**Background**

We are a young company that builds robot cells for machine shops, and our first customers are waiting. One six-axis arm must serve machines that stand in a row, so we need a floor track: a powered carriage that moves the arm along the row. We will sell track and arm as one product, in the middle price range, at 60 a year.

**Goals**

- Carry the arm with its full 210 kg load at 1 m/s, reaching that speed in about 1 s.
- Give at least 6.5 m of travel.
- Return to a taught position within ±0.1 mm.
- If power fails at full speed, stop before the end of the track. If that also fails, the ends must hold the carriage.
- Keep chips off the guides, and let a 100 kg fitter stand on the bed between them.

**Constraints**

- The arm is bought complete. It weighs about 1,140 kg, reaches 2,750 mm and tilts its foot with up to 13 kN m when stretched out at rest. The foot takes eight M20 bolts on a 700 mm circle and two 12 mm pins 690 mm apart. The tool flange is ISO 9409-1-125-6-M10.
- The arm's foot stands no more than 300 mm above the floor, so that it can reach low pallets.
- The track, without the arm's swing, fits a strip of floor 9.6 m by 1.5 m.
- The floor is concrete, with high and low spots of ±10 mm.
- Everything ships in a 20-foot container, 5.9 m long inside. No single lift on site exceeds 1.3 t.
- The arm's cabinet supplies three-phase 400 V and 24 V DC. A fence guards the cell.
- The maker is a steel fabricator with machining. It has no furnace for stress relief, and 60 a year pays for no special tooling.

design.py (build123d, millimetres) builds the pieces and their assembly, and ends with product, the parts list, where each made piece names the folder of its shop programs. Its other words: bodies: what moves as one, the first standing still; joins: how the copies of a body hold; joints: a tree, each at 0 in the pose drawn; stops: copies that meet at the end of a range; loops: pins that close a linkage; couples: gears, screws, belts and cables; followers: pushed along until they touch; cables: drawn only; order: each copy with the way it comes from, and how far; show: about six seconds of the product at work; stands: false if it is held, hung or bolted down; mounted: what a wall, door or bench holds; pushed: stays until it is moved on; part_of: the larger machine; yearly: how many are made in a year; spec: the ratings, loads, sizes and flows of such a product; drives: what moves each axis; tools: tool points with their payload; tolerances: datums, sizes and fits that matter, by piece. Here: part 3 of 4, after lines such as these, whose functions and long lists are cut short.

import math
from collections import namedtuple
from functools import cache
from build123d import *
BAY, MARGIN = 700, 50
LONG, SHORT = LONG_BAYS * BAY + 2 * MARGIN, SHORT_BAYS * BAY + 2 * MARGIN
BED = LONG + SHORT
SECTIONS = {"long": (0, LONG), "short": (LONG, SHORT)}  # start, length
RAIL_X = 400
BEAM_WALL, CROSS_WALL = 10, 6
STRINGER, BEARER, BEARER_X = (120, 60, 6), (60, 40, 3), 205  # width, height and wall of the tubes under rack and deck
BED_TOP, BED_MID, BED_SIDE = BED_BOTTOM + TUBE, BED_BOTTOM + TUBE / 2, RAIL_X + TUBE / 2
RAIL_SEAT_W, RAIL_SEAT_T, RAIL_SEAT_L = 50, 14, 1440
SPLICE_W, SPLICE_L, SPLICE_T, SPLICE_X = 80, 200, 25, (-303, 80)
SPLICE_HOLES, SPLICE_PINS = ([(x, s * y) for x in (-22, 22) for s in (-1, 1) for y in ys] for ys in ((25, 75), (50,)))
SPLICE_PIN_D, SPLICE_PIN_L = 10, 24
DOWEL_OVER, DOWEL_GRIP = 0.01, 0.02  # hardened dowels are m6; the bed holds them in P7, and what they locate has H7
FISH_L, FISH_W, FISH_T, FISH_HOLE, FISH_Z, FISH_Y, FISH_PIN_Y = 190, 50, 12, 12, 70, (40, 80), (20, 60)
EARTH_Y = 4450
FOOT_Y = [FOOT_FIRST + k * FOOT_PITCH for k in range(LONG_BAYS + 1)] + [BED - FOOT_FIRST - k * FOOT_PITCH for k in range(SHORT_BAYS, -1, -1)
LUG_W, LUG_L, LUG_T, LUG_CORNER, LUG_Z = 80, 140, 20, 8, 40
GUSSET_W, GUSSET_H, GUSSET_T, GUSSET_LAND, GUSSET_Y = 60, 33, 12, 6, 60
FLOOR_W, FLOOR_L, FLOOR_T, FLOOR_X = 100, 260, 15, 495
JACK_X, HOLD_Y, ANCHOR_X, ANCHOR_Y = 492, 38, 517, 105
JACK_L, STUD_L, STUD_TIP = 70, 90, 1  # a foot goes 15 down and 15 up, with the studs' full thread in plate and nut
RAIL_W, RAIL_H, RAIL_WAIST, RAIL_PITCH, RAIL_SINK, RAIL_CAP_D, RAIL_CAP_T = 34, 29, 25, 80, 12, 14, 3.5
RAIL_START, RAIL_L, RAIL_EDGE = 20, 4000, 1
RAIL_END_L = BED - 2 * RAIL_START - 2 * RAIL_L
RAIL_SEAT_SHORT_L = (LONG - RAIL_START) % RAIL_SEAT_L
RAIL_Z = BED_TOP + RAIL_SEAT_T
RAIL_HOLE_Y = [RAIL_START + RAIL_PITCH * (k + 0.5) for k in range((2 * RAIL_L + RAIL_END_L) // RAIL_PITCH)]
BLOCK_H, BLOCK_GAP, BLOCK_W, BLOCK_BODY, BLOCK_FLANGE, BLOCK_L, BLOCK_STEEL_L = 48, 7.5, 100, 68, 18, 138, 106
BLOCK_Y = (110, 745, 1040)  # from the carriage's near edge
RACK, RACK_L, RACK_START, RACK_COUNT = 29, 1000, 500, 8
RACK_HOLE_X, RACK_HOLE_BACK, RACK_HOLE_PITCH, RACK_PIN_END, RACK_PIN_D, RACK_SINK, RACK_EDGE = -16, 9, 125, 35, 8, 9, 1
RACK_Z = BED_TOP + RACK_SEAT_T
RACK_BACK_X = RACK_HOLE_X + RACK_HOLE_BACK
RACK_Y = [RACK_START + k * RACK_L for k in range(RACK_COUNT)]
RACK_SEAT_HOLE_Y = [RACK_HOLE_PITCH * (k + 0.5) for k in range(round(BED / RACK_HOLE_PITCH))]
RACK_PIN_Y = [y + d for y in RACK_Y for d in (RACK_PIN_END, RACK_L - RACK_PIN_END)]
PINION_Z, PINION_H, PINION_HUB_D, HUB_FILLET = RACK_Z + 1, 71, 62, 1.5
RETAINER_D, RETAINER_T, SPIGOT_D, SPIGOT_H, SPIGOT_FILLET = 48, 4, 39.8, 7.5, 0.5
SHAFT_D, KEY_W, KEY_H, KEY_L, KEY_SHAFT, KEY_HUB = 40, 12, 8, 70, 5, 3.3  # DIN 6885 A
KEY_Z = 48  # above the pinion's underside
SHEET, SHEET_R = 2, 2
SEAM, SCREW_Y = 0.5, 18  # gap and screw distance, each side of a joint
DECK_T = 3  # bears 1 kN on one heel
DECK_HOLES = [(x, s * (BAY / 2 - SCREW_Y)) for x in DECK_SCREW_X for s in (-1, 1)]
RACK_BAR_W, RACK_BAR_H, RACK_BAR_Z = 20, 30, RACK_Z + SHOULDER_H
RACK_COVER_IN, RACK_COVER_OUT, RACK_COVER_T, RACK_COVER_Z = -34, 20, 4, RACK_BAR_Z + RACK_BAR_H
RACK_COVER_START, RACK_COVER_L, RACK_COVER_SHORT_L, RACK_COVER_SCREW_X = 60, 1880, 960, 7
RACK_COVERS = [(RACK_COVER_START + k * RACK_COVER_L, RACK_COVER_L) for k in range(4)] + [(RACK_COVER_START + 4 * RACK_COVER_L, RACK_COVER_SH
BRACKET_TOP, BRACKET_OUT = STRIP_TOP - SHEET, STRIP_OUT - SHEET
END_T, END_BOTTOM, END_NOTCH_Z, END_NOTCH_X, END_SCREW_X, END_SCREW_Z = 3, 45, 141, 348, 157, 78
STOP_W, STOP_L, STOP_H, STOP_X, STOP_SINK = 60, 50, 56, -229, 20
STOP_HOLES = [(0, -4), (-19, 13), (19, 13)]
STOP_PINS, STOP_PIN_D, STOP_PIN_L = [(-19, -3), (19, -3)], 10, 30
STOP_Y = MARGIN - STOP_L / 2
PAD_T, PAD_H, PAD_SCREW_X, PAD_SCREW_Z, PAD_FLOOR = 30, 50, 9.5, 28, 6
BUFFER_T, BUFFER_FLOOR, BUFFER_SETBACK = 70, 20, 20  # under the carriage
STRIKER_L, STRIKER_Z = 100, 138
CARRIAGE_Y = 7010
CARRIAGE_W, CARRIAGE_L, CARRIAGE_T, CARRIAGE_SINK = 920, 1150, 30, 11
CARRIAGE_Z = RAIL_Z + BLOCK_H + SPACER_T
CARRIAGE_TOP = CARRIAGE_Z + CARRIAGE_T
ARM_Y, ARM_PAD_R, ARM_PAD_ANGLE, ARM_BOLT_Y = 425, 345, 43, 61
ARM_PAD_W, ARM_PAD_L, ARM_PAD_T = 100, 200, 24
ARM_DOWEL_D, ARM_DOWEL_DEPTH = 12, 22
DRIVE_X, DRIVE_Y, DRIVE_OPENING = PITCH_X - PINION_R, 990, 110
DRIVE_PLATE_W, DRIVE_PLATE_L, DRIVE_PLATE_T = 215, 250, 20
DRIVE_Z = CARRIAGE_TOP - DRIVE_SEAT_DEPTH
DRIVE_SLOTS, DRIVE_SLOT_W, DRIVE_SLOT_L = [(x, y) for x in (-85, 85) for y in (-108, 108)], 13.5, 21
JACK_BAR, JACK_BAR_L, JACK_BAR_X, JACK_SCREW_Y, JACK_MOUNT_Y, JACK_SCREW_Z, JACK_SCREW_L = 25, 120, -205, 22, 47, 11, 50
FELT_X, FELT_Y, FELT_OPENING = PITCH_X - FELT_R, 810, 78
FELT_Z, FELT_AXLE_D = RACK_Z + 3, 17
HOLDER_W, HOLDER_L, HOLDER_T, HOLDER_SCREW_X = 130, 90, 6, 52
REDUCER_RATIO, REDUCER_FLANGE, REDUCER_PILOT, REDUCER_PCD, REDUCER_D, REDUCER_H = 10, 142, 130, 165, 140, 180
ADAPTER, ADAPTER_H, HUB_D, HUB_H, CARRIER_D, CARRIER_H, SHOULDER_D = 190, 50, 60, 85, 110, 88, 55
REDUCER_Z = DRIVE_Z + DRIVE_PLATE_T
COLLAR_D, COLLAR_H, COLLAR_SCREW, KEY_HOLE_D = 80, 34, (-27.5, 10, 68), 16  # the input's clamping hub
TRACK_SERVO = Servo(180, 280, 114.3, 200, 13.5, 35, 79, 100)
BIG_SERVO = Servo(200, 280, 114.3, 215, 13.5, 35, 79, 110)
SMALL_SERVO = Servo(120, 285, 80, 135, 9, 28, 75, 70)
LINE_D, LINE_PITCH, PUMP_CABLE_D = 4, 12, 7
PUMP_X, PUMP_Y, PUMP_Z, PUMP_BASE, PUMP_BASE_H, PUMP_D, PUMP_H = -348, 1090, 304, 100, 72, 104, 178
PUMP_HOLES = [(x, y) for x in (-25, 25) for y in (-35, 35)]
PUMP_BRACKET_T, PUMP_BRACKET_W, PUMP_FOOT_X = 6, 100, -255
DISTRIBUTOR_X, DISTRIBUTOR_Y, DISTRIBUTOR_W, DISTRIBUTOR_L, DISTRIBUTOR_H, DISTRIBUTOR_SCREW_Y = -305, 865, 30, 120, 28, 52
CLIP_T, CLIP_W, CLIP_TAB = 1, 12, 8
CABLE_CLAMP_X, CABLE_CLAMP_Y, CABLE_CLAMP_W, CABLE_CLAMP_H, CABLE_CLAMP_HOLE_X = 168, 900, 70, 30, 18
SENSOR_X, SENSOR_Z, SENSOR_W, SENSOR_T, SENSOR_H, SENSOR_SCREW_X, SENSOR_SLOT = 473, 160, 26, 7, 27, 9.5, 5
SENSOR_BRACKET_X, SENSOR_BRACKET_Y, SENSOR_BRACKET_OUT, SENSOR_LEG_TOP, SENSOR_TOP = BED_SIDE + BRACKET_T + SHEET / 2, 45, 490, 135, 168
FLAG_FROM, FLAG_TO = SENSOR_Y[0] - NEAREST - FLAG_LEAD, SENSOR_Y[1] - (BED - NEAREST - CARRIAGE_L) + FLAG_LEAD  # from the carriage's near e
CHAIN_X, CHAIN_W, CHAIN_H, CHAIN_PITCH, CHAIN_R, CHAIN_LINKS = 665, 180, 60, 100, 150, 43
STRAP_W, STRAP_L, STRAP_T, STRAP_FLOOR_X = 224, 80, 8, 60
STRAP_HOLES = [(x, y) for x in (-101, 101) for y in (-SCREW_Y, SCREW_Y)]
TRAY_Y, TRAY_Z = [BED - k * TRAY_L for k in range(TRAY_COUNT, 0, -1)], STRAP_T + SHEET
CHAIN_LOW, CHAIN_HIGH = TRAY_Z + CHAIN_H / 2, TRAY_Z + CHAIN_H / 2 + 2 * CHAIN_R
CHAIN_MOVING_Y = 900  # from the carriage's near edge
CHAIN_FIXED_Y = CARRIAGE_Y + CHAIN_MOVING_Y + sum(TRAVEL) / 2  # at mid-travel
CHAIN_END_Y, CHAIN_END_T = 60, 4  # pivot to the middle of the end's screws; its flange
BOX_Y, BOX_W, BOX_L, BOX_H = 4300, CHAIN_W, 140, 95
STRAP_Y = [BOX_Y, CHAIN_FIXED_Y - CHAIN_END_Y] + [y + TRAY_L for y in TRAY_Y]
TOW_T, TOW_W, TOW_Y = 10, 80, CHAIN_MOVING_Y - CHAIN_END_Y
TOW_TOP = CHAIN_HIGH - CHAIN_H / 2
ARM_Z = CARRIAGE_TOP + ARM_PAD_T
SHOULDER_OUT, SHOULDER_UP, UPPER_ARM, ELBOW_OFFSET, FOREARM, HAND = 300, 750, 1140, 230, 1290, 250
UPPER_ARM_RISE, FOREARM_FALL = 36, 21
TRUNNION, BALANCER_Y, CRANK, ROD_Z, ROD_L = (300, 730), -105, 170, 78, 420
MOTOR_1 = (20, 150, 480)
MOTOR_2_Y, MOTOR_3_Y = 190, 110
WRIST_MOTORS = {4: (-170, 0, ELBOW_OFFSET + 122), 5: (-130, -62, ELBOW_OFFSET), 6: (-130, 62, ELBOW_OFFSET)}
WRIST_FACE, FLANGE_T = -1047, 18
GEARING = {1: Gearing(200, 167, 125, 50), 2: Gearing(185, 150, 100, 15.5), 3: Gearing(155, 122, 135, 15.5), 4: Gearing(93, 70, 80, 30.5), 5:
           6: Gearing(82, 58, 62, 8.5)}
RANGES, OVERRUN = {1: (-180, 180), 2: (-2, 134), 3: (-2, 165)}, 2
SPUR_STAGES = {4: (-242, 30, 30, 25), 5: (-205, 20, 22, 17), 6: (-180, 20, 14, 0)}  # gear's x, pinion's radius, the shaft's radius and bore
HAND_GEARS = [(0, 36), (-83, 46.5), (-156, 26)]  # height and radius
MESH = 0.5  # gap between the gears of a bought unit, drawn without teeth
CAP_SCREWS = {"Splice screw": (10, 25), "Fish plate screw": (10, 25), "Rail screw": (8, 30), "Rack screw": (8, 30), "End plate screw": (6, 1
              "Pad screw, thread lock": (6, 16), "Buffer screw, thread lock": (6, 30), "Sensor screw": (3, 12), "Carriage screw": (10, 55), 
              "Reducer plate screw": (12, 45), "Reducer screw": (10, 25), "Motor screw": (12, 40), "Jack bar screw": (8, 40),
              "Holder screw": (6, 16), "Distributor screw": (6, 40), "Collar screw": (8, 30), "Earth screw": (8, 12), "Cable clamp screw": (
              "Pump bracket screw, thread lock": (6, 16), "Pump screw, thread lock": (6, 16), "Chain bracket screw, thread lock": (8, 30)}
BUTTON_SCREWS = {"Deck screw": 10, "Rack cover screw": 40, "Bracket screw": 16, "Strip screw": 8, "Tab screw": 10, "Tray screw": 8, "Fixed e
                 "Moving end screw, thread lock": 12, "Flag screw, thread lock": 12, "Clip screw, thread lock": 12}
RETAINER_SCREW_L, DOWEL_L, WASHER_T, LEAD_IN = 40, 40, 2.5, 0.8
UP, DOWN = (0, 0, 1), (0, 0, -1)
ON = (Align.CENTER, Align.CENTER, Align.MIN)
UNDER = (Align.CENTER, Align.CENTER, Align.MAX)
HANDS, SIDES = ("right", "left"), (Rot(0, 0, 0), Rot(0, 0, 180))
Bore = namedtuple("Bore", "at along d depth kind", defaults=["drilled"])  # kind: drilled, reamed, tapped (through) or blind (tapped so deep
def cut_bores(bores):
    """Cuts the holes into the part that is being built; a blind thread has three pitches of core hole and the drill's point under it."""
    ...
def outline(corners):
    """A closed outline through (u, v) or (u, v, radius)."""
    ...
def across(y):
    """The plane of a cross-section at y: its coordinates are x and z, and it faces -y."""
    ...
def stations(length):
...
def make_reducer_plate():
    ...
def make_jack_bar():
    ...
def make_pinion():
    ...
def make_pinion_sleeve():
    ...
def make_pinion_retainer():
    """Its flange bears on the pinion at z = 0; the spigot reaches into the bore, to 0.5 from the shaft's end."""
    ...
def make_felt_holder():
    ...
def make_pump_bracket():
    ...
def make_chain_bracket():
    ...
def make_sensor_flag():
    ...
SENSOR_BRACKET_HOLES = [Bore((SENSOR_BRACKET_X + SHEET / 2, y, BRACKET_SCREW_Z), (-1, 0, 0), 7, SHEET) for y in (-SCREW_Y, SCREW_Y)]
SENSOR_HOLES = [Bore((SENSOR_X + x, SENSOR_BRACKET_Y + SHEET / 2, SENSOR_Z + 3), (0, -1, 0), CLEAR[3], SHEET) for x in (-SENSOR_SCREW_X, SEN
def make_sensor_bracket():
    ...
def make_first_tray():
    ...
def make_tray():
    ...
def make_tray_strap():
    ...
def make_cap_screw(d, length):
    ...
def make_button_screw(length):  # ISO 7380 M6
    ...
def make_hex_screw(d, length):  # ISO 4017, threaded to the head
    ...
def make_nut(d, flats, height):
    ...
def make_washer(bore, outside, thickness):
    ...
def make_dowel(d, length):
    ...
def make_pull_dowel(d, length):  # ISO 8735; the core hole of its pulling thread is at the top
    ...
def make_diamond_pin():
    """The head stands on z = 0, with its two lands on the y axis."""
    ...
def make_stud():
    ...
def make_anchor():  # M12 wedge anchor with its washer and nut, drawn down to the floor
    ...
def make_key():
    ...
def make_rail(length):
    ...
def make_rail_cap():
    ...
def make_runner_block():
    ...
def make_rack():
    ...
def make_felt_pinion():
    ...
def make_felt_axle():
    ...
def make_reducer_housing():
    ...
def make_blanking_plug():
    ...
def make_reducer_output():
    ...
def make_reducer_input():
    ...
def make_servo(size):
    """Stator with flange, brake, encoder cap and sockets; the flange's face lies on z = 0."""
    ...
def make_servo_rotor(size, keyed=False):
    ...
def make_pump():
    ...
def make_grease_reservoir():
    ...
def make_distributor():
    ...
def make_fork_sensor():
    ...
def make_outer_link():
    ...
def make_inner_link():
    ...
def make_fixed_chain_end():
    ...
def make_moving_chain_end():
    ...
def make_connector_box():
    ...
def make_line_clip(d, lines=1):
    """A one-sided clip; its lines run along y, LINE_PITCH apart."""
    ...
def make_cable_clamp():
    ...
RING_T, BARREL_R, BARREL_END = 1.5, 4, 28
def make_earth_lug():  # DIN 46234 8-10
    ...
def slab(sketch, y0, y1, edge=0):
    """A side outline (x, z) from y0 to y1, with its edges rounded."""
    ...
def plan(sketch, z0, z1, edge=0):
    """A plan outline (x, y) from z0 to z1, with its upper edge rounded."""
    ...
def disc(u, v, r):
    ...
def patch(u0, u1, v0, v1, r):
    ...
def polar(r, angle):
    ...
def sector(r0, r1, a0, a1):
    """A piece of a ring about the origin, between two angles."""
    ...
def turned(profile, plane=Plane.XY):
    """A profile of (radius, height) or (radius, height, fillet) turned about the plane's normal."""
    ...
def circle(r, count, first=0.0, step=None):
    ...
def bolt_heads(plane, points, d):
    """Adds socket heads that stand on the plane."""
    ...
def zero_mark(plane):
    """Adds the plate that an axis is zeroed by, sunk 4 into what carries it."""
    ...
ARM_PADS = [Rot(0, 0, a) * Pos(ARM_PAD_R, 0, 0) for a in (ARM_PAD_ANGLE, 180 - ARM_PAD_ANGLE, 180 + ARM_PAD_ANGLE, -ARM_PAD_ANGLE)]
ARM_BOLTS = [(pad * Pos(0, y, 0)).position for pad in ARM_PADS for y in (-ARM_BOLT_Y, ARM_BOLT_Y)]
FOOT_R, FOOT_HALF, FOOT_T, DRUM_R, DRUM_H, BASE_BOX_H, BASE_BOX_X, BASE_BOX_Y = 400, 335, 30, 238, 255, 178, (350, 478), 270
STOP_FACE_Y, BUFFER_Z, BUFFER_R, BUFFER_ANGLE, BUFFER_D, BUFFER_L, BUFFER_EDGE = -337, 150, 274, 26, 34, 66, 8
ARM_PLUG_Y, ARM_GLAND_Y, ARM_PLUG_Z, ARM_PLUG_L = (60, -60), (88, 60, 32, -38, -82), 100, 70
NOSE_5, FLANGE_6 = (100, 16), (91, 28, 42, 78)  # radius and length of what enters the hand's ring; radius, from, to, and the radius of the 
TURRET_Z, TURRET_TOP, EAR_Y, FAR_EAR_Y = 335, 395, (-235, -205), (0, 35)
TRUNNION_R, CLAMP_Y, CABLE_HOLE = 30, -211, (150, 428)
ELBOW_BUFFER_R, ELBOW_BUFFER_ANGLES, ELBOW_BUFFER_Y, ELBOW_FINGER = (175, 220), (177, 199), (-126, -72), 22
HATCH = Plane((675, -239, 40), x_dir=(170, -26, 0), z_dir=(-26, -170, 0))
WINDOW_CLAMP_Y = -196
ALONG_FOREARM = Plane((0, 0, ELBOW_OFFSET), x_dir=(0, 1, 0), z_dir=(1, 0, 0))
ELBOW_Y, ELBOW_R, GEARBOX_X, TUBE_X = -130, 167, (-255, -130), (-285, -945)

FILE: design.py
def make_elbow_housing():
    x0, x1 = GEARBOX_X
    folded_at, open_at = (a + UPPER_ARM_RISE - FOREARM_FALL + end + way * OVERRUN for a, end, way in zip(ELBOW_BUFFER_ANGLES, RANGES[3], (-1, 1)))
    with BuildPart() as part:
        add(slab(disc(0, 0, ELBOW_R), ELBOW_Y, MOTOR_3_Y, 14))
        add(slab(outline([(x0 + 6, 130, 30), (-120, -100), (0, 0), (-40, 150), (x1 - 10, 165), (x1 - 10, 200), (x0 + 6, 200)]), ELBOW_Y + 12, MOTOR_3_Y - 8, 20))
        for a in (folded_at - ELBOW_FINGER, open_at):  # stop fingers
            add(slab(sector(ELBOW_R - 8, ELBOW_BUFFER_R[1], a, a + ELBOW_FINGER), ELBOW_Y + 14, ELBOW_BUFFER_Y[1]))
        add(turned([(13, -10), (22, -10), (22, 4, 2), (13, 4)], Plane((-195, ELBOW_Y + 12, 108), z_dir=(0, -1, 0))))  # oil plug's boss
        add(turned([(0, TUBE_X[0]), (135, TUBE_X[0]), (135, x0 - 10), (127, x0 + 5, 20), (127, x1, 12), (0, x1)], ALONG_FOREARM))
        with BuildSketch(Plane.YZ.offset(x0)):
            add(patch(-70, 70, ELBOW_OFFSET, ELBOW_OFFSET + 192, 25))
            add(patch(-124, 124, ELBOW_OFFSET - 64, ELBOW_OFFSET + 64, 12))
        extrude(amount=x1 - x0)
        add(slab(patch(WRIST_MOTORS[4][0], 0, ELBOW_OFFSET + 61, 500, 0.5), -72, 72), mode=Mode.SUBTRACT)
        add(slab(patch(-250, -175, 300, 385, 8), -128, 128))  # seats of the loom's clamps
        for r, y1 in ((GEARING[3].case, ELBOW_Y + GEARING[3].length), (100, MOTOR_3_Y - 25), (45, MOTOR_3_Y)):
            add(slab(disc(0, 0, r), ELBOW_Y, y1), mode=Mode.SUBTRACT)
        add(slab(disc(0, 0, BIG_SERVO.pilot / 2), MOTOR_3_Y - 5, MOTOR_3_Y), mode=Mode.SUBTRACT)
        add(turned([(0, TUBE_X[0]), (30.05, TUBE_X[0]), (30.05, -247), (96, -247), (96, -220), (22.05, -220), (22.05, -208), (45, -208), (45, -158), (14.05, -158), (14.05, -138), (0, -138)], ALONG_FOREARM), mode=Mode.SUBTRACT)
        cut_bores([Bore(at, (-1, 0, 0), d, depth) for at in WRIST_MOTORS.values() for d, depth in ((SMALL_SERVO.pilot, 5), (64, 78))])
    return part.part


def make_forearm_tube():
    x0, x1 = TUBE_X
    with BuildPart() as part:
        add(turned([(66, x0), (135, x0), (135, x0 - 20, 3), (78, x0 - 20, 14), (78, x1 + 20, 14), (123, x1 + 20, 3), (123, x1), (66, x1)], ALONG_FOREARM))
        add(plan(patch(-540, -470, -24, 24, 8), ELBOW_OFFSET + 70, ELBOW_OFFSET + 86, 3))  # pad for a user's bracket
        bolt_heads(Plane((x0 - 20, 0, ELBOW_OFFSET), z_dir=(-1, 0, 0)), circle(116, 20), 10)
        bolt_heads(ALONG_FOREARM.offset(x1 + 20), circle(109, 12), 10)
    return part.part


def make_wrist_gear_housing():
    x0, x1, g = TUBE_X[1], WRIST_FACE + 2, GEARING[4]
    return turned([(45, x0), (117, x0), (117, x0 - 12), (114, x0 - 14), (114, x0 - 42, 20), (101, x0 - 72, 20), (101, x1), (g.case, x1), (g.case, x1 + g.length), (45, x1 + g.length)], ALONG_FOREARM)


WRIST_R, WRIST_Y, HAND_RING_Y, HAND_SIDE_Y, HAND_TOP, HAND_R = 127, (-62, 75), (-84, -66), -119, -130, 85
REDUCER_5_Y, REDUCER_6_Z = -78, FLANGE_T + 2 - HAND


def make_wrist_housing():
    """About the wrist's centre; x points back to the elbow."""
    face = FOREARM + WRIST_FACE
    with BuildPart() as part:
        add(slab(disc(0, 0, WRIST_R), *WRIST_Y, 14))
        add(turned([(0, 60), (55, 60), (55, face - 38, 12), (82, face - 38, 3), (82, face - 24), (98, face - 24, 4), (98, face), (0, face)], Plane.YZ))
        add(slab(disc(0, 0, 104), WRIST_Y[1] - 5, WRIST_Y[1] + 6, 2))
        zero_mark(Plane((138, -55, 0), x_dir=UP, z_dir=(0, -1, 0)))
        bolt_heads(Plane((face - 38, 0, 0), z_dir=(-1, 0, 0)), circle(74, 16), 8)
        bolt_heads(Plane((0, WRIST_Y[1] + 6, 0), z_dir=(0, 1, 0)), circle(93, 10), 5)
        add(slab(disc(0, 0, GEARING[5].case), WRIST_Y[0], REDUCER_5_Y + GEARING[5].length), mode=Mode.SUBTRACT)
        add(slab(disc(0, 0, 95), -36, 58), mode=Mode.SUBTRACT)
        cut_bores([Bore((0, 0, 0), (1, 0, 0), 60, face)])
    return part.part


HAND_SIDE = (-80, 80, -190, 85, 79)


def make_hand_housing():
    idler, low = (z for z, _ in HAND_GEARS[1:])
    flange, _, seat_z, spigot = FLANGE_6
    with BuildPart() as part:
        add(slab(disc(0, 0, 112), *HAND_RING_Y, 5))
        add(slab(patch(*HAND_SIDE), HAND_SIDE_Y, HAND_RING_Y[0] + 2))
        add(plan(patch(-78, 78, HAND_SIDE_Y + 6, 0, 14), -186, HAND_TOP - 2, 6))
        add(turned([(0, HAND_TOP), (HAND_R + 2, HAND_TOP, 10), (HAND_R + 2, REDUCER_6_Z + seat_z), (0, REDUCER_6_Z + seat_z)]))
        add(slab(patch(-60, 60, HAND_TOP - 10, -95, 5), HAND_RING_Y[0], HAND_RING_Y[1] - 2))
        zero_mark(Plane((-HAND_R - 2, 0, -160), x_dir=UP, z_dir=(-1, 0, 0)))
        bolt_heads(across(HAND_RING_Y[0]), circle(94, 5, 150, 13) + circle(94, 5, -22, 13), 8)
        add(slab(disc(0, 0, NOSE_5[0] + 1), REDUCER_5_Y - 2, HAND_RING_Y[1]), mode=Mode.SUBTRACT)
        for z, r in HAND_GEARS:
            add(slab(disc(0, z, r + 2), HAND_SIDE_Y, -92), mode=Mode.SUBTRACT)
        cut_bores([Bore((0, -95, z), (0, 1, 0), 20.1, depth) for z, depth in ((0, 20), (idler, 11), (low, 70))]
                  + [Bore((0, 0, REDUCER_6_Z), UP, 2 * r, depth) for r, depth in ((flange + 0.5, seat_z), (spigot, GEARING[6].length))] + [Bore((0, 0, low - 20), UP, 56, 40)])
    return part.part


def make_hand_cover():
    x0, x1, z0, z1, r = HAND_SIDE
    with BuildPart() as part:
        add(slab(patch(*HAND_SIDE), HAND_SIDE_Y - 8, HAND_SIDE_Y, 2))
        screws = [(x, z + z1 - r) for x, z in circle(70, 6, 0, 36)] + [(x, z + z0 + r) for x, z in circle(70, 6, 180, 36)] + [(x, (z0 + z1) / 2) for x in (-70, 70)]
        with Locations(across(HAND_SIDE_Y - 8)), Locations(*screws):
            Cylinder(5.5, 6, align=UNDER, mode=Mode.SUBTRACT)
        bolt_heads(across(HAND_SIDE_Y - 2), screws, 5)
        cut_bores([Bore((x, HAND_SIDE_Y - 8, -79), (0, 1, 0), 6, 6) for x in (-44, 44)])  # for jacking screws
    return part.part


def make_tool_flange():  # ISO 9409-1-125-6-M10
    with BuildPart() as part:
        Cylinder(80, FLANGE_T, align=ON)
        chamfer(part.edges().filter_by(GeomType.CIRCLE), 1)
        zero_mark(Plane((*polar(79, -130), FLANGE_T / 2), x_dir=(*polar(1, -40), 0), z_dir=(*polar(1, -130), 0)))
        cut_bores([Bore((x, y, 0), UP, 10, FLANGE_T) for x, y in circle(62.5, 6, 30)] + [Bore((62.5, 0, 0), UP, 10, 12), Bore((0, 0, 0), UP, 80, 8)])
    return part.part


def make_motor_pinion(axis):
    return turned([(SMALL_SERVO.shaft / 2, 0), (SPUR_STAGES[axis][1], 0), (SPUR_STAGES[axis][1], 20), (SMALL_SERVO.shaft / 2, 20)])


def make_wrist_shaft(axis):
    """One of three nested shafts, from its spur gear in the elbow to reducer 4 or to its bevel in the wrist."""
    x, pinion, r, bore = SPUR_STAGES[axis]
    wheel = math.dist(WRIST_MOTORS[axis][1:], (0, ELBOW_OFFSET)) - pinion - MESH
    c = MESH - FOREARM
    end = {4: [(r, WRIST_FACE + 8), (bore, WRIST_FACE + 8)], 5: [(r, c + 34), (34, c + 34), (24, c + 24), (bore, c + 24)], 6: [(r, c + 22), (22, c + 22), (14, c + 14), (0, c + 14)]}[axis]
    start = [(bore, x + 20)] if bore else [(0, x + 40), (r, x + 40), (r, x + 20)]
    return turned([*start, (wheel, x + 20), (wheel, x), (r, x), *end], ALONG_FOREARM)


ACROSS_WRIST = Plane.XZ


def make_fifth_input():
    return turned([(10.5, 24), (24, 24), (34, 34), (22, 34), (22, 74), (10.5, 74)], ACROSS_WRIST)


def make_hand_gear(k):
    """Under the hand's cover: the cross shaft with its bevel, the idler, and the lower shaft with its bevel."""
    r = HAND_GEARS[k][1]
    inner = [[(10, 22), (22, 22), (14, 14), (0, 14)], [(10, 85), (0, 85)], [(10, 18), (18, 18), (11, 11), (0, 11)]][k]
    return turned([(0, 114), (r, 114), (r, 94), (10, 94), *inner], ACROSS_WRIST)


def make_sixth_input():
    z = HAND_GEARS[2][0] - MESH
    return turned([(0, z - 11), (11, z - 11), (18, z - 18), (8, z - 18), (8, REDUCER_6_Z + 8), (0, REDUCER_6_Z + 8)])


# ---- Where every copy lies


def facing(at, way):
    return Location(Plane(at, z_dir=way))


def both(ys):
    """The right and the left side at each y; the left is the right turned round."""
    return [Pos(0, y, 0) * side for y in ys for side in SIDES]


def within_each(places, locals_):
    return [place * local for place in places for local in locals_]


def screwed(places, bores):
    """A screw with its head on the mouth of each hole."""
    return within_each(places, [facing(b.at, -Vector(b.along)) for b in bores])


def grid(places, points, z, way=UP):
    return within_each(places, [facing((x, y, z), way) for x, y in points])


def chain_pivots(run):
    """(y, z) of the chain's pivots when its lower run is so long."""
    def along(s):
        turn = min(max(s - run, 0) / CHAIN_R, math.pi)
        return CHAIN_FIXED_Y + min(s, run) + CHAIN_R * math.sin(turn) - max(s - run - math.pi * CHAIN_R, 0), CHAIN_LOW + CHAIN_R * (1 - math.cos(turn))

    pivots, s = [along(0)], 0
    for _ in range(CHAIN_LINKS):
        s = solve(lambda t: math.dist(along(t), pivots[-1]) - CHAIN_PITCH, s, s + 1.2 * CHAIN_PITCH)
        pivots.append(along(s))
    return pivots


def solve(rising, low, high):
    while high - low > 1e-6:
        middle = (low + high) / 2
        low, high = (middle, high) if rising(middle) < 0 else (low, middle)
    return low


@cache
def chain(travel):
    """The pivots, each link's slope and each hinge's bend with the carriage so far from its place."""
    end = CARRIAGE_Y + CHAIN_MOVING_Y + travel
    pivots = chain_pivots(solve(lambda run: chain_pivots(run)[-1][0] - end, 0, CHAIN_LINKS * CHAIN_PITCH))
    slopes = [math.degrees(math.atan2(abs(b[1] - a[1]), b[0] - a[0])) for a, b in zip(pivots, pivots[1:])]
    return pivots, slopes, [b - a for a, b in zip([0] + slopes, slopes)]


STATION_Y = [start + y for start, length in SECTIONS.values() for y in stations(length)]
BAY_Y = [start + y + BAY / 2 for start, length in SECTIONS.values() for y in stations(length)[:-1]]
SPLICE_Y = (LONG - MARGIN, LONG + MARGIN)
FEET, BED_ENDS = both(FOOT_Y), [Pos(0, 0, 0), Pos(0, BED, 0) * SIDES[1]]
SPLICE_DECKS = {f"{end} {side} splice deck": (Pos(0, LONG - e * (BAY / 2 + MARGIN), BED_TOP) * SIDES[s < 0], deck_notch(s, e))
                for end, e in (("Near", 1), ("Far", -1)) for side, s in (("right", 1), ("left", -1))}
CARRIAGE = Pos(0, CARRIAGE_Y, 0)
DRIVE = CARRIAGE * Pos(DRIVE_X, DRIVE_Y, 0)
FELT = CARRIAGE * Pos(FELT_X, FELT_Y, 0)
FLAG = CARRIAGE * Pos(0, FLAG_FROM, 0)
SENSORS = [Pos(0, STATION_Y[1], 0), Pos(0, STATION_Y[-2], 0)]
CLIPPED = [Pos(0, y, 0) for y in STATION_Y[2:-2] if abs(y - BOX_Y) > BAY / 2]
EARTH = Location(Plane((BED_SIDE, EARTH_Y, BED_MID), x_dir=(0, -1, 0), z_dir=(1, 0, 0)))
PAD, BUFFER = (Pos(0, length / 2, height - PAD_H / 2) * Rot(-90, 0, 0) for length, height in ((STOP_L, STOP_H), (STRIKER_L, PAD_H)))
HOLD_DOWNS, LUG_TOP = [(JACK_X, -HOLD_Y), (JACK_X, HOLD_Y)], LUG_Z + LUG_T
SPLICE_BLOCKS, RAILS_X = [Pos(x, LONG, BED_TOP) for x in SPLICE_X], (RAIL_X, -RAIL_X)
RAIL_SEAT_Y = [*range(RAIL_START, LONG - RAIL_SEAT_L, RAIL_SEAT_L), *range(LONG, BED - RAIL_START, RAIL_SEAT_L)]
LINKS = [Pos(CHAIN_X, *pivot) * Rot(slope, 0, 0) for pivot, slope in zip(*chain(0)[:2])]

ARM = CARRIAGE * Pos(0, ARM_Y, ARM_Z)
UPPER = ARM * Pos(-SHOULDER_OUT, 0, SHOULDER_UP) * Rot(0, -UPPER_ARM_RISE, 0)
FORE = Pos((UPPER * Pos(UPPER_ARM, 0, 0)).position) * Rot(0, -FOREARM_FALL, 0)
WRIST = FORE * Pos(-FOREARM, 0, ELBOW_OFFSET)
HAND_AT = Pos(WRIST.position)
CRANK_PIN, PIVOT = (UPPER * Pos(0, BALANCER_Y, -CRANK)).position, (ARM * Pos(TRUNNION[0], BALANCER_Y, TRUNNION[1])).position
BALANCER_TILT = Rot(0, -math.degrees(math.atan2(PIVOT.Z - CRANK_PIN.Z, PIVOT.X - CRANK_PIN.X)), 0)
BALANCER, YOKE = Pos(PIVOT) * BALANCER_TILT, Pos(CRANK_PIN) * BALANCER_TILT
BACK, FRONT = (0, 1, 0), (0, -1, 0)
MOTORS = {1: ARM * Pos(MOTOR_1), 2: ARM * Location(Plane((-SHOULDER_OUT, MOTOR_2_Y, SHOULDER_UP), x_dir=DOWN, z_dir=BACK)), 3: FORE * Location(Plane((0, MOTOR_3_Y, 0), x_dir=(-1, 0, 0), z_dir=BACK)),
          **{k: FORE * Location(Plane(at, x_dir=UP, z_dir=(1, 0, 0))) for k, at in WRIST_MOTORS.items()}}
GEARS = {1: ARM * Pos(0, 0, TURRET_Z - 10), 2: UPPER * facing((0, 0, 0), FRONT), 3: FORE * facing((0, ELBOW_Y, 0), FRONT), 4: FORE * facing((WRIST_FACE + 2, 0, ELBOW_OFFSET), (-1, 0, 0)),
         5: WRIST * facing((0, REDUCER_5_Y, 0), FRONT), 6: HAND_AT * facing((0, 0, REDUCER_6_Z), DOWN)}
TURRET_CLAMP = ARM * Pos(-178, CLAMP_Y, 548) * Rot(0, -122, 0) * Rot(90, 0, 0)
WINDOW_CLAMP = UPPER * Pos(258, WINDOW_CLAMP_Y, 82) * Rot(90, 0, 0)
ELBOW_CLAMPS = [FORE * Pos(-205, s * 128, 382) * Rot(0, a, 0) * Rot(-s * 90, 0, 0) for s, a in ((-1, -105), (1, -75))]

AT = {
    **{f"{section.title()} {hand} beam": [Pos(0, start + length / 2, 0) * side * Pos(RAIL_X, 0, BED_MID)]
       for section, (start, length) in SECTIONS.items() for hand, side in zip(HANDS, SIDES)},
    "Cross member": [Pos(0, y, BED_MID) for y in STATION_Y[1:-1] if y not in SPLICE_Y],
    "Near end member": [Pos(0, 0, BED_TOP) * Rot(0, 180, 0)],
    "Far end member": [Pos(0, BED, BED_TOP) * Rot(180, 0, 0)],
    "Long splice member": [Pos(0, SPLICE_Y[0], BED_MID)],
    "Short splice member": [Pos(0, SPLICE_Y[1], BED_MID)],
    "Stringer": [Pos(0, y, BED_TOP - STRINGER[1] / 2) for y in BAY_Y],
    "Deck bearer": within_each(both(BAY_Y), [Pos(BEARER_X, 0, BED_TOP - BEARER[1] / 2)]),
    "Long rail seat": [Pos(x, y + RAIL_SEAT_L / 2, BED_TOP) for y in RAIL_SEAT_Y for x in RAILS_X],
    "Short rail seat": [Pos(x, LONG - RAIL_SEAT_SHORT_L / 2, BED_TOP) for x in RAILS_X],
    **{f"Rack seat {k}": [Pos(0, (start + end) / 2, BED_TOP)] for k, (start, end) in RACK_SEATS.items()},
    "Foot lug": within_each(FEET, [Pos(BED_SIDE, 0, LUG_Z)]),
    "Foot gusset": within_each(FEET, [Pos(BED_SIDE, y + GUSSET_T / 2, LUG_TOP) * Rot(90, 0, 0) for y in (-GUSSET_Y, GUSSET_Y)]),
    "Floor plate": within_each(FEET, [Pos(FLOOR_X, 0, 0)]),
    "Levelling screw": grid(FEET, [(JACK_X, 0)], FLOOR_T + JACK_L),
    "Levelling nut": grid(FEET, [(JACK_X, 0)], LUG_TOP),
    "Hold-down stud, thread lock": grid(FEET, HOLD_DOWNS, STUD_TIP + STUD_L),
    "Hold-down washer": grid(FEET, HOLD_DOWNS, LUG_TOP),
    "Hold-down nut": grid(FEET, HOLD_DOWNS, LUG_TOP + WASHER_T),
    "Anchor": grid(FEET, [(ANCHOR_X, -ANCHOR_Y), (ANCHOR_X, ANCHOR_Y)], FLOOR_T),
    "Splice block": SPLICE_BLOCKS,
    "Splice screw": grid(SPLICE_BLOCKS, SPLICE_HOLES, SPLICE_T - SPLICE_SINK),
    "Splice dowel": grid(SPLICE_BLOCKS, SPLICE_PINS, -BEAM_WALL),
    "Fish plate": within_each(both([LONG]), [Location(Plane((BED_SIDE, 0, FISH_Z), x_dir=BACK, z_dir=(1, 0, 0)))]),
    "Fish plate screw": within_each(both([LONG]), [facing((BED_SIDE + FISH_T, s * y, FISH_Z), (1, 0, 0)) for s in (-1, 1) for y in FISH_Y]),
    "Fish plate dowel": within_each(both([LONG]), [facing((BED_SIDE + FISH_T - SPLICE_PIN_L, s * y, FISH_Z), (1, 0, 0)) for s in (-1, 1) for y in FISH_PIN_Y]),
    # The short length lies at the far end on the right and at the near end on the left, which staggers the joints
    "Rail": [Pos(x, RAIL_START + first + k * RAIL_L, RAIL_Z) for x, first in zip(RAILS_X, (0, RAIL_END_L)) for k in (0, 1)],
    "End rail": [Pos(x, RAIL_START + y, RAIL_Z) for x, y in zip(RAILS_X, (2 * RAIL_L, 0))],
    "Rail screw": [Pos(x, y, RAIL_Z + RAIL_H - RAIL_SINK) for x in RAILS_X for y in RAIL_HOLE_Y],
    "Rail cap": [Pos(x, y, RAIL_Z + RAIL_H) for x in RAILS_X for y in RAIL_HOLE_Y],
    "Rack": [Pos(RACK_BACK_X, y, RACK_Z) for y in RACK_Y],
    "Rack screw": [Pos(RACK_HOLE_X, y, RACK_Z + RACK - RACK_SINK) for y in RACK_SEAT_HOLE_Y if RACK_START < y < RACK_Y[-1] + RACK_L],
    "Rack dowel": [Pos(RACK_HOLE_X, y, BED_TOP) for y in RACK_PIN_Y],
    "Deck plate": within_each(both([y for y in BAY_Y if abs(y - LONG) > BAY]), [Pos(0, 0, BED_TOP)]),
    **{name: [place] for name, (place, _) in SPLICE_DECKS.items()},
    "Rack cover": [Pos(0, y, RACK_COVER_Z) for y, _ in RACK_COVERS[:-1]],
    "Short rack cover": [Pos(0, RACK_COVERS[-1][0], RACK_COVER_Z)],
    "Rack cover bar": [Pos(0, y, RACK_BAR_Z) for y, _ in RACK_COVERS[:-1]],
    "Short rack cover bar": [Pos(0, RACK_COVERS[-1][0], RACK_BAR_Z)],
    "Rack cover screw": [Pos(RACK_COVER_SCREW_X, y, RACK_COVER_Z + RACK_COVER_T) for y in RACK_COVER_SCREW_Y],
    "Cover bracket": both(STATION_Y),
    "Cable clip": within_each(CLIPPED, [Location(Plane(BRACKET_HOLES[1].at, x_dir=UP, z_dir=(1, 0, 0)))]),
    "Earth lug": [EARTH],
    "Earth screw": [EARTH * Pos(0, 0, RING_T)],
    "Cover strip": both([start + y for start, length in SECTIONS.values() for y in stations(length)[1::2]]),
    "Splice strip": both([LONG]),
    "End plate": BED_ENDS,
    "End plate screw": within_each(BED_ENDS, [facing((x, -END_T, z), FRONT) for x, z in END_HOLES]),
    "Tab screw": screwed([Pos(0, y, 0) * side for y in (MARGIN - SCREW_Y, BED - MARGIN + SCREW_Y) for side in SIDES], cover_bores([0], 7, END_T, top=BRACKET_TOP + END_T, side=BRACKET_OUT + END_T)),
    "Stop block": [Pos(STOP_X, STOP_Y, BED_TOP), Pos(STOP_X, BED - STOP_Y, BED_TOP) * SIDES[1]],
    "Sensor bracket": SENSORS,
    "Fork sensor": within_each(SENSORS, [Pos(SENSOR_X, SENSOR_BRACKET_Y + SHEET / 2, SENSOR_Z)]),
    "Sensor screw": within_each(SENSORS, [facing(Vector(b.at) + (0, SENSOR_T, 0), BACK) for b in SENSOR_HOLES]),
    "Sensor nut": within_each(SENSORS, [facing(Vector(b.at) - (0, SHEET, 0), FRONT) for b in SENSOR_HOLES]),
    "Tray strap": [Pos(CHAIN_X, y, 0) for y in STRAP_Y],
    "Floor screw": [Pos(CHAIN_X + x, y, STRAP_T) for y in STRAP_Y for x in (-STRAP_FLOOR_X, STRAP_FLOOR_X)],
    "First tray": [Pos(CHAIN_X, TRAY_Y[0], STRAP_T)],
    "Tray": [Pos(CHAIN_X, y, STRAP_T) for y in TRAY_Y[1:]],
    "Tray screw": [Pos(CHAIN_X + x, strap + y, TRAY_Z) for strap in STRAP_Y[2:] for x, y in STRAP_HOLES if strap + y < BED],
    "Connector box": [Pos(CHAIN_X, BOX_Y, TRAY_Z)],
    "Fixed end screw": grid([Pos(CHAIN_X, y, 0) for y in STRAP_Y[:2]], STRAP_HOLES, TRAY_Z + CHAIN_END_T),
    "Fixed chain end": [Pos(CHAIN_X, CHAIN_FIXED_Y - CHAIN_PITCH, CHAIN_LOW)],
    "Outer link": LINKS[::2],
    "Inner link": LINKS[1::2],
}
AT["Deck screw"] = grid(AT["Deck plate"], DECK_HOLES, DECK_T) + [s for place, notch in SPLICE_DECKS.values() for s in grid([place], deck_holes(notch), DECK_T)]
AT["Strip screw"] = screwed(AT["Cover strip"], cover_bores(strip_screw_y(2 * BAY), 7, SHEET)) + screwed(AT["Splice strip"], cover_bores(strip_screw_y(2 * MARGIN), 7, SHEET))
AT["Bracket screw"] = (screwed([p for p in both(STATION_Y) if p not in SENSORS + CLIPPED], BRACKET_HOLES) + screwed(SENSORS, SENSOR_BRACKET_HOLES)
                       + screwed(CLIPPED, BRACKET_HOLES[:1]) + within_each(AT["Cable clip"], [Pos(0, 0, CLIP_T)]))
AT["Stop screw"] = grid(AT["Stop block"], STOP_HOLES, STOP_H - STOP_SINK)
AT["Stop dowel"] = grid(AT["Stop block"], STOP_PINS, -STOP_PIN_L / 2)
AT["Stop pad"] = within_each(AT["Stop block"], [PAD])
AT["Pad screw, thread lock"] = grid(AT["Stop pad"], PAD_HOLES, PAD_FLOOR)

BLOCKS = [CARRIAGE * Pos(x, y, RAIL_Z) * SIDES[y == BLOCK_Y[-1]] for x in RAILS_X for y in BLOCK_Y]
STRIKERS = [CARRIAGE * Pos(STOP_X, STRIKER_Y, STRIKER_Z) * SIDES[1], CARRIAGE * Pos(STOP_X, CARRIAGE_L - STRIKER_Y, STRIKER_Z)]
RIDING = {
    "Runner block": BLOCKS,
    "Block spacer": [CARRIAGE * Pos(RAIL_X, y, RAIL_Z + BLOCK_H) * SIDES[1] for y in BLOCK_Y],
    "Datum spacer": [CARRIAGE * Pos(-RAIL_X, y, RAIL_Z + BLOCK_H) for y in BLOCK_Y],
    "Carriage plate": [CARRIAGE * Pos(0, 0, CARRIAGE_Z)],
    "Carriage screw": grid([CARRIAGE], CARRIAGE_BLOCK_HOLES, CARRIAGE_TOP - CARRIAGE_SINK),
    "Arm pad": within_each([ARM * Pos(0, 0, -ARM_PAD_T)], ARM_PADS),
    "Arm dowel": [ARM * ARM_PADS[0] * Pos(0, 0, -ARM_DOWEL_DEPTH)],
    "Arm diamond pin": [ARM * ARM_PADS[2]],
    "Arm bolt": [ARM * Pos(p.X, p.Y, FOOT_T) for p in ARM_BOLTS],
    "Striker": STRIKERS,
    "Striker buffer": within_each(STRIKERS, [BUFFER]),
    "Buffer screw, thread lock": grid(within_each(STRIKERS, [BUFFER]), PAD_HOLES, BUFFER_FLOOR),
    "Sensor flag": [FLAG],
    "Flag screw, thread lock": grid([CARRIAGE], FLAG_HOLES, CARRIAGE_Z - SHEET, DOWN),
    "Reducer plate": [DRIVE * Pos(0, 0, DRIVE_Z)],
    "Reducer plate washer": grid([DRIVE], DRIVE_SLOTS, REDUCER_Z),
    "Reducer plate screw": grid([DRIVE], DRIVE_SLOTS, REDUCER_Z + WASHER_T),
    "Reducer housing": [DRIVE * Pos(0, 0, REDUCER_Z)],
    "Reducer screw": grid([DRIVE], square(REDUCER_PCD), DRIVE_Z + DRIVE_PLATE_SINK, DOWN),
    "Track motor": [DRIVE * Pos(0, 0, REDUCER_Z + REDUCER_H)],
    "Motor screw": grid([DRIVE], square(TRACK_SERVO.pcd), REDUCER_Z + REDUCER_H + 20),
    "Jack bar": [CARRIAGE * Pos(JACK_BAR_X, DRIVE_Y, CARRIAGE_TOP)],
    "Jack bar screw": grid([CARRIAGE], JACK_HOLES, CARRIAGE_TOP + JACK_BAR),
    "Jack screw": grid([DRIVE], [(-DRIVE_PLATE_W / 2 - JACK_SCREW_L, y) for y in (-JACK_SCREW_Y, JACK_SCREW_Y)], CARRIAGE_TOP + JACK_SCREW_Z, (-1, 0, 0)),
    "Jack nut": grid([CARRIAGE], [(JACK_BAR_X - JACK_BAR / 2, DRIVE_Y + y) for y in (-JACK_SCREW_Y, JACK_SCREW_Y)], CARRIAGE_TOP + JACK_SCREW_Z, (-1, 0, 0)),
    "Felt holder": [FELT * Pos(0, 0, CARRIAGE_TOP)],
    "Felt axle": [FELT * Pos(0, 0, FELT_Z)],
    "Felt axle nut": [FELT * Pos(0, 0, CARRIAGE_TOP + HOLDER_T)],
    "Holder screw": grid([CARRIAGE], HOLDER_HOLES, CARRIAGE_TOP + HOLDER_T),
    "Pump bracket": [CARRIAGE * Pos(0, PUMP_Y, 0)],
    "Pump bracket screw, thread lock": grid([CARRIAGE], PUMP_FOOT_HOLES, CARRIAGE_TOP + PUMP_BRACKET_T),
    "Grease pump": [CARRIAGE * Pos(PUMP_X, PUMP_Y, PUMP_Z)],
    "Grease reservoir": [CARRIAGE * Pos(PUMP_X, PUMP_Y, PUMP_Z + PUMP_BASE_H)],
    "Pump screw, thread lock": grid([CARRIAGE * Pos(PUMP_X, PUMP_Y, 0)], PUMP_HOLES, PUMP_Z - PUMP_BRACKET_T, DOWN),
    "Distributor": [CARRIAGE * Pos(DISTRIBUTOR_X, DISTRIBUTOR_Y, CARRIAGE_TOP)],
    "Distributor screw": grid([CARRIAGE], DISTRIBUTOR_HOLES, CARRIAGE_TOP + DISTRIBUTOR_H),
    "Chain bracket": [CARRIAGE * Pos(0, TOW_Y, 0)],
    "Chain bracket screw, thread lock": grid([CARRIAGE], TOW_FOOT_HOLES, CARRIAGE_TOP + TOW_T),
    "Moving chain end": [CARRIAGE * Pos(CHAIN_X, CHAIN_MOVING_Y - CHAIN_PITCH, CHAIN_HIGH) * Rot(0, 180, 0)],
    "Moving end screw, thread lock": grid([CARRIAGE * Pos(CHAIN_X, TOW_Y, 0)], STRAP_HOLES, TOW_TOP + CHAIN_END_T),
    "Blanking plug": [DRIVE * facing((COLLAR_SCREW[0], ADAPTER / 2, REDUCER_Z + CARRIER_H + MESH + COLLAR_SCREW[2]), BACK)],
    "Tube clip": [CARRIAGE * Location(Plane((x, y, CARRIAGE_Z), x_dir=(x, 0, 0), z_dir=DOWN)) for x, y in TUBE_CLIP_HOLES],
    "Triple tube clip": [CARRIAGE * Location(Plane((x, y, CARRIAGE_Z), x_dir=BACK, z_dir=DOWN)) for x, y in TRIPLE_CLIP_HOLES],
    "Pump cable clip": [CARRIAGE * Location(Plane((x, y, CARRIAGE_TOP), x_dir=BACK, z_dir=UP)) for x, y in PUMP_CLIP_HOLES],
    "Cable clamp": [CARRIAGE * Pos(CABLE_CLAMP_X, CABLE_CLAMP_Y, CARRIAGE_TOP)],
    "Cable clamp screw": [CARRIAGE * Pos(CABLE_CLAMP_X, CABLE_CLAMP_Y, CARRIAGE_TOP + CABLE_CLAMP_H)],
}
RIDING["Clip screw, thread lock"] = within_each(RIDING["Tube clip"] + RIDING["Triple tube clip"] + RIDING["Pump cable clip"], [Pos(0, 0, CLIP_T)])
TURNING = {
    "pinion": {
        "Reducer output": [DRIVE * Pos(0, 0, REDUCER_Z)],
        "Pinion": [DRIVE * Pos(0, 0, PINION_Z)],
        "Pinion key": [DRIVE * Location(Plane((SHAFT_D / 2 - KEY_SHAFT, 0, PINION_Z + KEY_Z), x_dir=UP, z_dir=(1, 0, 0)))],
        "Pinion sleeve": [DRIVE * Pos(0, 0, PINION_Z + PINION_H)],
        "Pinion retainer": [DRIVE * facing((0, 0, PINION_Z), DOWN)],
        "Retainer screw, thread lock": [DRIVE * facing((0, 0, PINION_Z - RETAINER_T), DOWN)]},
    "track rotor": {"Reducer input": [DRIVE * Pos(0, 0, REDUCER_Z + CARRIER_H + MESH)], "Track motor rotor": RIDING["Track motor"],
                    "Collar screw": [DRIVE * Pos(0, 0, REDUCER_Z + CARRIER_H + MESH) * facing(COLLAR_SCREW, BACK)]},
    "felt pinion": {"Felt pinion": [FELT * Pos(0, 0, FELT_Z)]},
}
ARM_BODIES = {
    "carriage": {
        "Arm base": [ARM],
        "Reducer 1 case": [GEARS[1]],
        "Stop cover": [ARM * Location(across(STOP_FACE_Y)) * Pos(0, 60)],
        "Box cover": [ARM * Pos(sum(BASE_BOX_X) / 2, 0, 100) * side * Location(across(-BASE_BOX_Y)) for side in SIDES],
        "Connector plate": [ARM * Location(Plane.YZ.offset(BASE_BOX_X[1] - 2)) * Pos(0, ARM_PLUG_Z)],
        "Stop buffer": [ARM * Rot(0, 0, s * BUFFER_ANGLE) * Pos(0, -BUFFER_R, BUFFER_Z + BUFFER_D / 2) * Rot(0, 90, 0) for s in (-1, 1)]},
    "stop pin": {"Stop pin": [ARM]},
    "turret": {
        "Turret": [ARM],
        "Rating plate": [ARM * Location(across(EAR_Y[0])) * Pos(222, 463)],
        "Reducer 1 carrier": [GEARS[1]],
        "Reducer 2 case": [GEARS[2]],
        "Motor 1": [MOTORS[1]],
        "Motor 2": [MOTORS[2]],
        "Trunnion cap": [ARM * facing((TRUNNION[0], y, TRUNNION[1]), way) for y, way in ((EAR_Y[0], FRONT), (FAR_EAR_Y[1], BACK))],
        "Turret clamp": [TURRET_CLAMP]},
    "balancer": {"Balancer": [BALANCER]},
    "balancer rods": {"Balancer yoke": [YOKE], "Balancer rod": [YOKE * facing((60, 0, z), (1, 0, 0)) for z in (-ROD_Z, ROD_Z)]},
    "upper arm": {
        "Upper arm": [UPPER],
        "Reducer 2 carrier": [GEARS[2]],
        "Reducer 3 carrier": [GEARS[3]],
        "Hatch cover": [UPPER * Location(HATCH)],
        "Shoulder buffer": [UPPER],
        "Far shoulder buffer": [UPPER],
        "Elbow buffer": [UPPER * Pos(UPPER_ARM, 0, 0)],
        "Window clamp": [WINDOW_CLAMP]},
    "forearm": {
        "Elbow housing": [FORE],
        "Forearm tube": [FORE],
        "Wrist gear housing": [FORE],
        "Reducer 3 case": [GEARS[3]],
        "Reducer 4 case": [GEARS[4]],
        **{f"Motor {k}": [MOTORS[k]] for k in (3, 4, 5, 6)},
        "Elbow clamp": ELBOW_CLAMPS},
    "wrist": {"Wrist housing": [WRIST], "Reducer 4 carrier": [GEARS[4]], "Reducer 5 case": [GEARS[5]]},
    "hand": {"Hand housing": [HAND_AT], "Hand cover": [HAND_AT], "Reducer 5 carrier": [GEARS[5]], "Reducer 6 case": [GEARS[6]]},
    "flange": {"Tool flange": [HAND_AT * Pos(0, 0, -HAND)], "Reducer 6 carrier": [GEARS[6]]},
    **{f"rotor {k}": {f"Rotor {k}": [MOTORS[k]], f"Input gear {k}": [MOTORS[k]]} for k in (1, 2, 3)},
    **{f"rotor {k}": {f"Rotor {k}": [MOTORS[k]], f"Motor pinion {k}": [MOTORS[k] * Pos(0, 0, SPUR_STAGES[k][0] - WRIST_MOTORS[k][0])]} for k in (4, 5, 6)},
    **{f"shaft {k}": {f"Wrist shaft {k}": [FORE]} for k in (4, 5, 6)},
    "fifth input": {"Fifth input": [WRIST]},
    **{name.lower(): {name: [HAND_AT * Pos(0, 0, z)]} for name, (z, _) in zip(("Cross shaft", "Hand idler", "Lower shaft"), HAND_GEARS)},
    "sixth input": {"Sixth input": [HAND_AT]},
}
for group in (RIDING, *TURNING.values(), *ARM_BODIES.values()):
    AT.update(group)


def copies(name, piece):
    return [place * piece for place in AT[name]]


if __name__ == "__main__":
    assembly = Compound(children=[
        *copies("Long right beam", make_long_right_beam()),  # Long right beam
        *copies("Long left beam", make_long_left_beam()),  # Long left beam
        *copies("Short right beam", make_short_right_beam()),  # Short right beam
        *copies("Short left beam", make_short_left_beam()),  # Short left beam
        *copies("Cross member", make_cross_member()),  # Cross member
        *copies("Near end member", make_near_end_member()),  # Near end member
        *copies("Far end member", make_far_end_member()),  # Far end member
        *copies("Long splice member", make_long_splice_member()),  # Long splice member
        *copies("Short splice member", make_short_splice_member()),  # Short splice member
        *copies("Stringer", make_stringer()),  # Stringer
        *copies("Deck bearer", make_deck_bearer()),  # Deck bearer
        *copies("Long rail seat", make_long_rail_seat()),  # Long rail seat
        *copies("Short rail seat", make_short_rail_seat()),  # Short rail seat
        *copies("Rack seat 1", make_rack_seat_1()),  # Rack seat 1
        *copies("Rack seat 2", make_rack_seat_2()),  # Rack seat 2
        *copies("Rack seat 3", make_rack_seat_3()),  # Rack seat 3
        *copies("Rack seat 4", make_rack_seat_4()),  # Rack seat 4
        *copies("Rack seat 5", make_rack_seat_5()),  # Rack seat 5
        *copies("Foot lug", make_foot_lug()),  # Foot lug
        *copies("Foot gusset", make_foot_gusset()),  # Foot gusset
        *copies("Floor plate", make_floor_plate()),  # Floor plate
        *copies("Splice block", make_splice_block()),  # Splice block
        *copies("Fish plate", make_fish_plate()),  # Fish plate
        *copies("Deck plate", make_deck_plate()),  # Deck plate
        *copies("Near right splice deck", make_near_right_splice_deck()),  # Near right splice deck
        *copies("Near left splice deck", make_near_left_splice_deck()),  # Near left splice deck
        *copies("Far right splice deck", make_far_right_splice_deck()),  # Far right splice deck
        *copies("Far left splice deck", make_far_left_splice_deck()),  # Far left splice deck
        *copies("Rack cover", make_rack_cover()),  # Rack cover
        *copies("Short rack cover", make_short_rack_cover()),  # Short rack cover
        *copies("Rack cover bar", make_rack_cover_bar()),  # Rack cover bar
        *copies("Short rack cover bar", make_short_rack_cover_bar()),  # Short rack cover bar
        *copies("Cover bracket", make_cover_bracket()),  # Cover bracket
        *copies("Cover strip", make_cover_strip()),  # Cover strip
        *copies("Splice strip", make_splice_strip()),  # Splice strip
        *copies("End plate", make_end_plate()),  # End plate
        *copies("Stop block", make_stop_block()),  # Stop block
        *copies("Stop pad", make_stop_pad()),  # Stop pad
        *copies("Sensor bracket", make_sensor_bracket()),  # Sensor bracket
        *copies("Tray strap", make_tray_strap()),  # Tray strap
        *copies("First tray", make_first_tray()),  # First tray
        *copies("Tray", make_tray()),  # Tray
        *copies("Block spacer", make_block_spacer()),  # Block spacer
        *copies("Datum spacer", make_datum_spacer()),  # Datum spacer
        *copies("Carriage plate", make_carriage_plate()),  # Carriage plate
        *copies("Arm pad", make_arm_pad()),  # Arm pad
        *copies("Sensor flag", make_sensor_flag()),  # Sensor flag
        *copies("Reducer plate", make_reducer_plate()),  # Reducer plate
        *copies("Jack bar", make_jack_bar()),  # Jack bar
        *copies("Felt holder", make_felt_holder()),  # Felt holder
        *copies("Pump bracket", make_pump_bracket()),  # Pump bracket
        *copies("Chain bracket", make_chain_bracket()),  # Chain bracket
        *copies("Pinion sleeve", make_pinion_sleeve()),  # Pinion sleeve
        *copies("Pinion retainer", make_pinion_retainer()),  # Pinion retainer
        *copies("Striker", make_striker()),  # Striker
        *copies("Striker buffer", make_striker_buffer()),  # Striker buffer
        *copies("Rail", make_rail(RAIL_L)),  # Rail
        *copies("End rail", make_rail(RAIL_END_L)),  # End rail
        *copies("Rail cap", make_rail_cap()),  # Rail cap
        *copies("Runner block", make_runner_block()),  # Runner block
        *copies("Rack", make_rack()),  # Rack
        *copies("Pinion", make_pinion()),  # Pinion
        *copies("Reducer housing", make_reducer_housing()),  # Reducer housing
        *copies("Reducer output", make_reducer_output()),  # Reducer output
        *copies("Reducer input", make_reducer_input()),  # Reducer input
        *copies("Track motor", make_servo(TRACK_SERVO)),  # Track motor
        *copies("Track motor rotor", make_servo_rotor(TRACK_SERVO, keyed=True)),  # Track motor rotor
        *copies("Pinion key", make_key()),  # Pinion key
        *copies("Felt pinion", make_felt_pinion()),  # Felt pinion
        *copies("Felt axle", make_felt_axle()),  # Felt axle
        *copies("Grease pump", make_pump()),  # Grease pump
        *copies("Grease reservoir", make_grease_reservoir()),  # Grease reservoir
        *copies("Distributor", make_distributor()),  # Distributor
        *copies("Fork sensor", make_fork_sensor()),  # Fork sensor
        *copies("Connector box", make_connector_box()),  # Connector box
        *copies("Fixed chain end", make_fixed_chain_end()),  # Fixed chain end
        *copies("Outer link", make_outer_link()),  # Outer link
        *copies("Inner link", make_inner_link()),  # Inner link
        *copies("Moving chain end", make_moving_chain_end()),  # Moving chain end
        *copies("Anchor", make_anchor()),  # Anchor
        *copies("Levelling screw", make_hex_screw(16, JACK_L)),  # Levelling screw
        *copies("Levelling nut", make_nut(16, 24, 8)),  # Levelling nut
        *copies("Jack nut", make_nut(10, 16, 5)),  # Jack nut
        *copies("Felt axle nut", make_nut(10, 16, 8.4)),  # Felt axle nut
        *copies("Reducer plate washer", make_washer(13, 24, WASHER_T)),  # Reducer plate washer
        *copies("Hold-down washer", make_washer(13, 24, WASHER_T)),  # Hold-down washer
        *copies("Sensor nut", make_nut(3, 5.5, 2.4)),  # Sensor nut
        *copies("Cable clip", make_line_clip(LINE_D)),  # Cable clip
        *copies("Tube clip", make_line_clip(LINE_D)),  # Tube clip
        *copies("Triple tube clip", make_line_clip(LINE_D, 3)),  # Triple tube clip

        *copies("Pump cable clip", make_line_clip(PUMP_CABLE_D)),  # Pump cable clip
        *copies("Cable clamp", make_cable_clamp()),  # Cable clamp
        *copies("Earth lug", make_earth_lug()),  # Earth lug
        *copies("Blanking plug", make_blanking_plug()),  # Blanking plug
        *copies("Earth screw", make_cap_screw(*CAP_SCREWS["Earth screw"])),  # Earth screw
        *copies("Cable clamp screw", make_cap_screw(*CAP_SCREWS["Cable clamp screw"])),  # Cable clamp screw
        *copies("Clip screw, thread lock", make_button_screw(BUTTON_SCREWS["Clip screw, thread lock"])),  # Clip screw, thread lock
        *copies("Rack dowel", make_pull_dowel(RACK_PIN_D, DOWEL_L)),  # Rack dowel
        *copies("Splice dowel", make_pull_dowel(SPLICE_PIN_D, SPLICE_PIN_L)),  # Splice dowel
        *copies("Fish plate dowel", make_pull_dowel(SPLICE_PIN_D, SPLICE_PIN_L)),  # Fish plate dowel
        *copies("Stop dowel", make_dowel(STOP_PIN_D + DOWEL_OVER, STOP_PIN_L)),  # Stop dowel
        *copies("Arm dowel", make_dowel(ARM_DOWEL_D, DOWEL_L)),  # Arm dowel
        *copies("Arm diamond pin", make_diamond_pin()),  # Arm diamond pin
        *copies("Hold-down stud, thread lock", make_stud()),  # Hold-down stud, thread lock
        *copies("Hold-down nut", make_nut(12, 18, 10.8)),  # Hold-down nut
        *copies("Splice screw", make_cap_screw(*CAP_SCREWS["Splice screw"])),  # Splice screw
        *copies("Fish plate screw", make_cap_screw(*CAP_SCREWS["Fish plate screw"])),  # Fish plate screw
        *copies("Rail screw", make_cap_screw(*CAP_SCREWS["Rail screw"])),  # Rail screw
        *copies("Rack screw", make_cap_screw(*CAP_SCREWS["Rack screw"])),  # Rack screw
        *copies("End plate screw", make_cap_screw(*CAP_SCREWS["End plate screw"])),  # End plate screw
        *copies("Stop screw", make_cap_screw(*CAP_SCREWS["Stop screw"])),  # Stop screw
        *copies("Pad screw, thread lock", make_cap_screw(*CAP_SCREWS["Pad screw, thread lock"])),  # Pad screw, thread lock
        *copies("Sensor screw", make_cap_screw(*CAP_SCREWS["Sensor screw"])),  # Sensor screw
        *copies("Carriage screw", make_cap_screw(*CAP_SCREWS["Carriage screw"])),  # Carriage screw
        *copies("Arm bolt", make_cap_screw(*CAP_SCREWS["Arm bolt"])),  # Arm bolt
        *copies("Buffer screw, thread lock", make_cap_screw(*CAP_SCREWS["Buffer screw, thread lock"])),  # Buffer screw, thread lock
        *copies("Reducer plate screw", make_cap_screw(*CAP_SCREWS["Reducer plate screw"])),  # Reducer plate screw
        *copies("Reducer screw", make_cap_screw(*CAP_SCREWS["Reducer screw"])),  # Reducer screw
        *copies("Motor screw", make_cap_screw(*CAP_SCREWS["Motor screw"])),  # Motor screw
        *copies("Jack bar screw", make_cap_screw(*CAP_SCREWS["Jack bar screw"])),  # Jack bar screw
        *copies("Jack screw", make_hex_screw(10, JACK_SCREW_L)),  # Jack screw
        *copies("Holder screw", make_cap_screw(*CAP_SCREWS["Holder screw"])),  # Holder screw
        *copies("Pump bracket screw, thread lock", make_cap_screw(*CAP_SCREWS["Pump bracket screw, thread lock"])),  # Pump bracket screw, thread lock
        *copies("Pump screw, thread lock", make_cap_screw(*CAP_SCREWS["Pump screw, thread lock"])),  # Pump screw, thread lock
        *copies("Distributor screw", make_cap_screw(*CAP_SCREWS["Distributor screw"])),  # Distributor screw
        *copies("Chain bracket screw, thread lock", make_cap_screw(*CAP_SCREWS["Chain bracket screw, thread lock"])),  # Chain bracket screw, thread lock
        *copies("Collar screw", make_cap_screw(*CAP_SCREWS["Collar screw"])),  # Collar screw
        *copies("Deck screw", make_button_screw(BUTTON_SCREWS["Deck screw"])),  # Deck screw
        *copies("Rack cover screw", make_button_screw(BUTTON_SCREWS["Rack cover screw"])),  # Rack cover screw
        *copies("Bracket screw", make_button_screw(BUTTON_SCREWS["Bracket screw"])),  # Bracket screw
        *copies("Strip screw", make_button_screw(BUTTON_SCREWS["Strip screw"])),  # Strip screw
        *copies("Tab screw", make_button_screw(BUTTON_SCREWS["Tab screw"])),  # Tab screw
        *copies("Tray screw", make_button_screw(BUTTON_SCREWS["Tray screw"])),  # Tray screw
        *copies("Fixed end screw", make_button_screw(BUTTON_SCREWS["Fixed end screw"])),  # Fixed end screw
        *copies("Moving end screw, thread lock", make_button_screw(BUTTON_SCREWS["Moving end screw, thread lock"])),  # Moving end screw, thread lock
        *copies("Flag screw, thread lock", make_button_screw(BUTTON_SCREWS["Flag screw, thread lock"])),  # Flag screw, thread lock
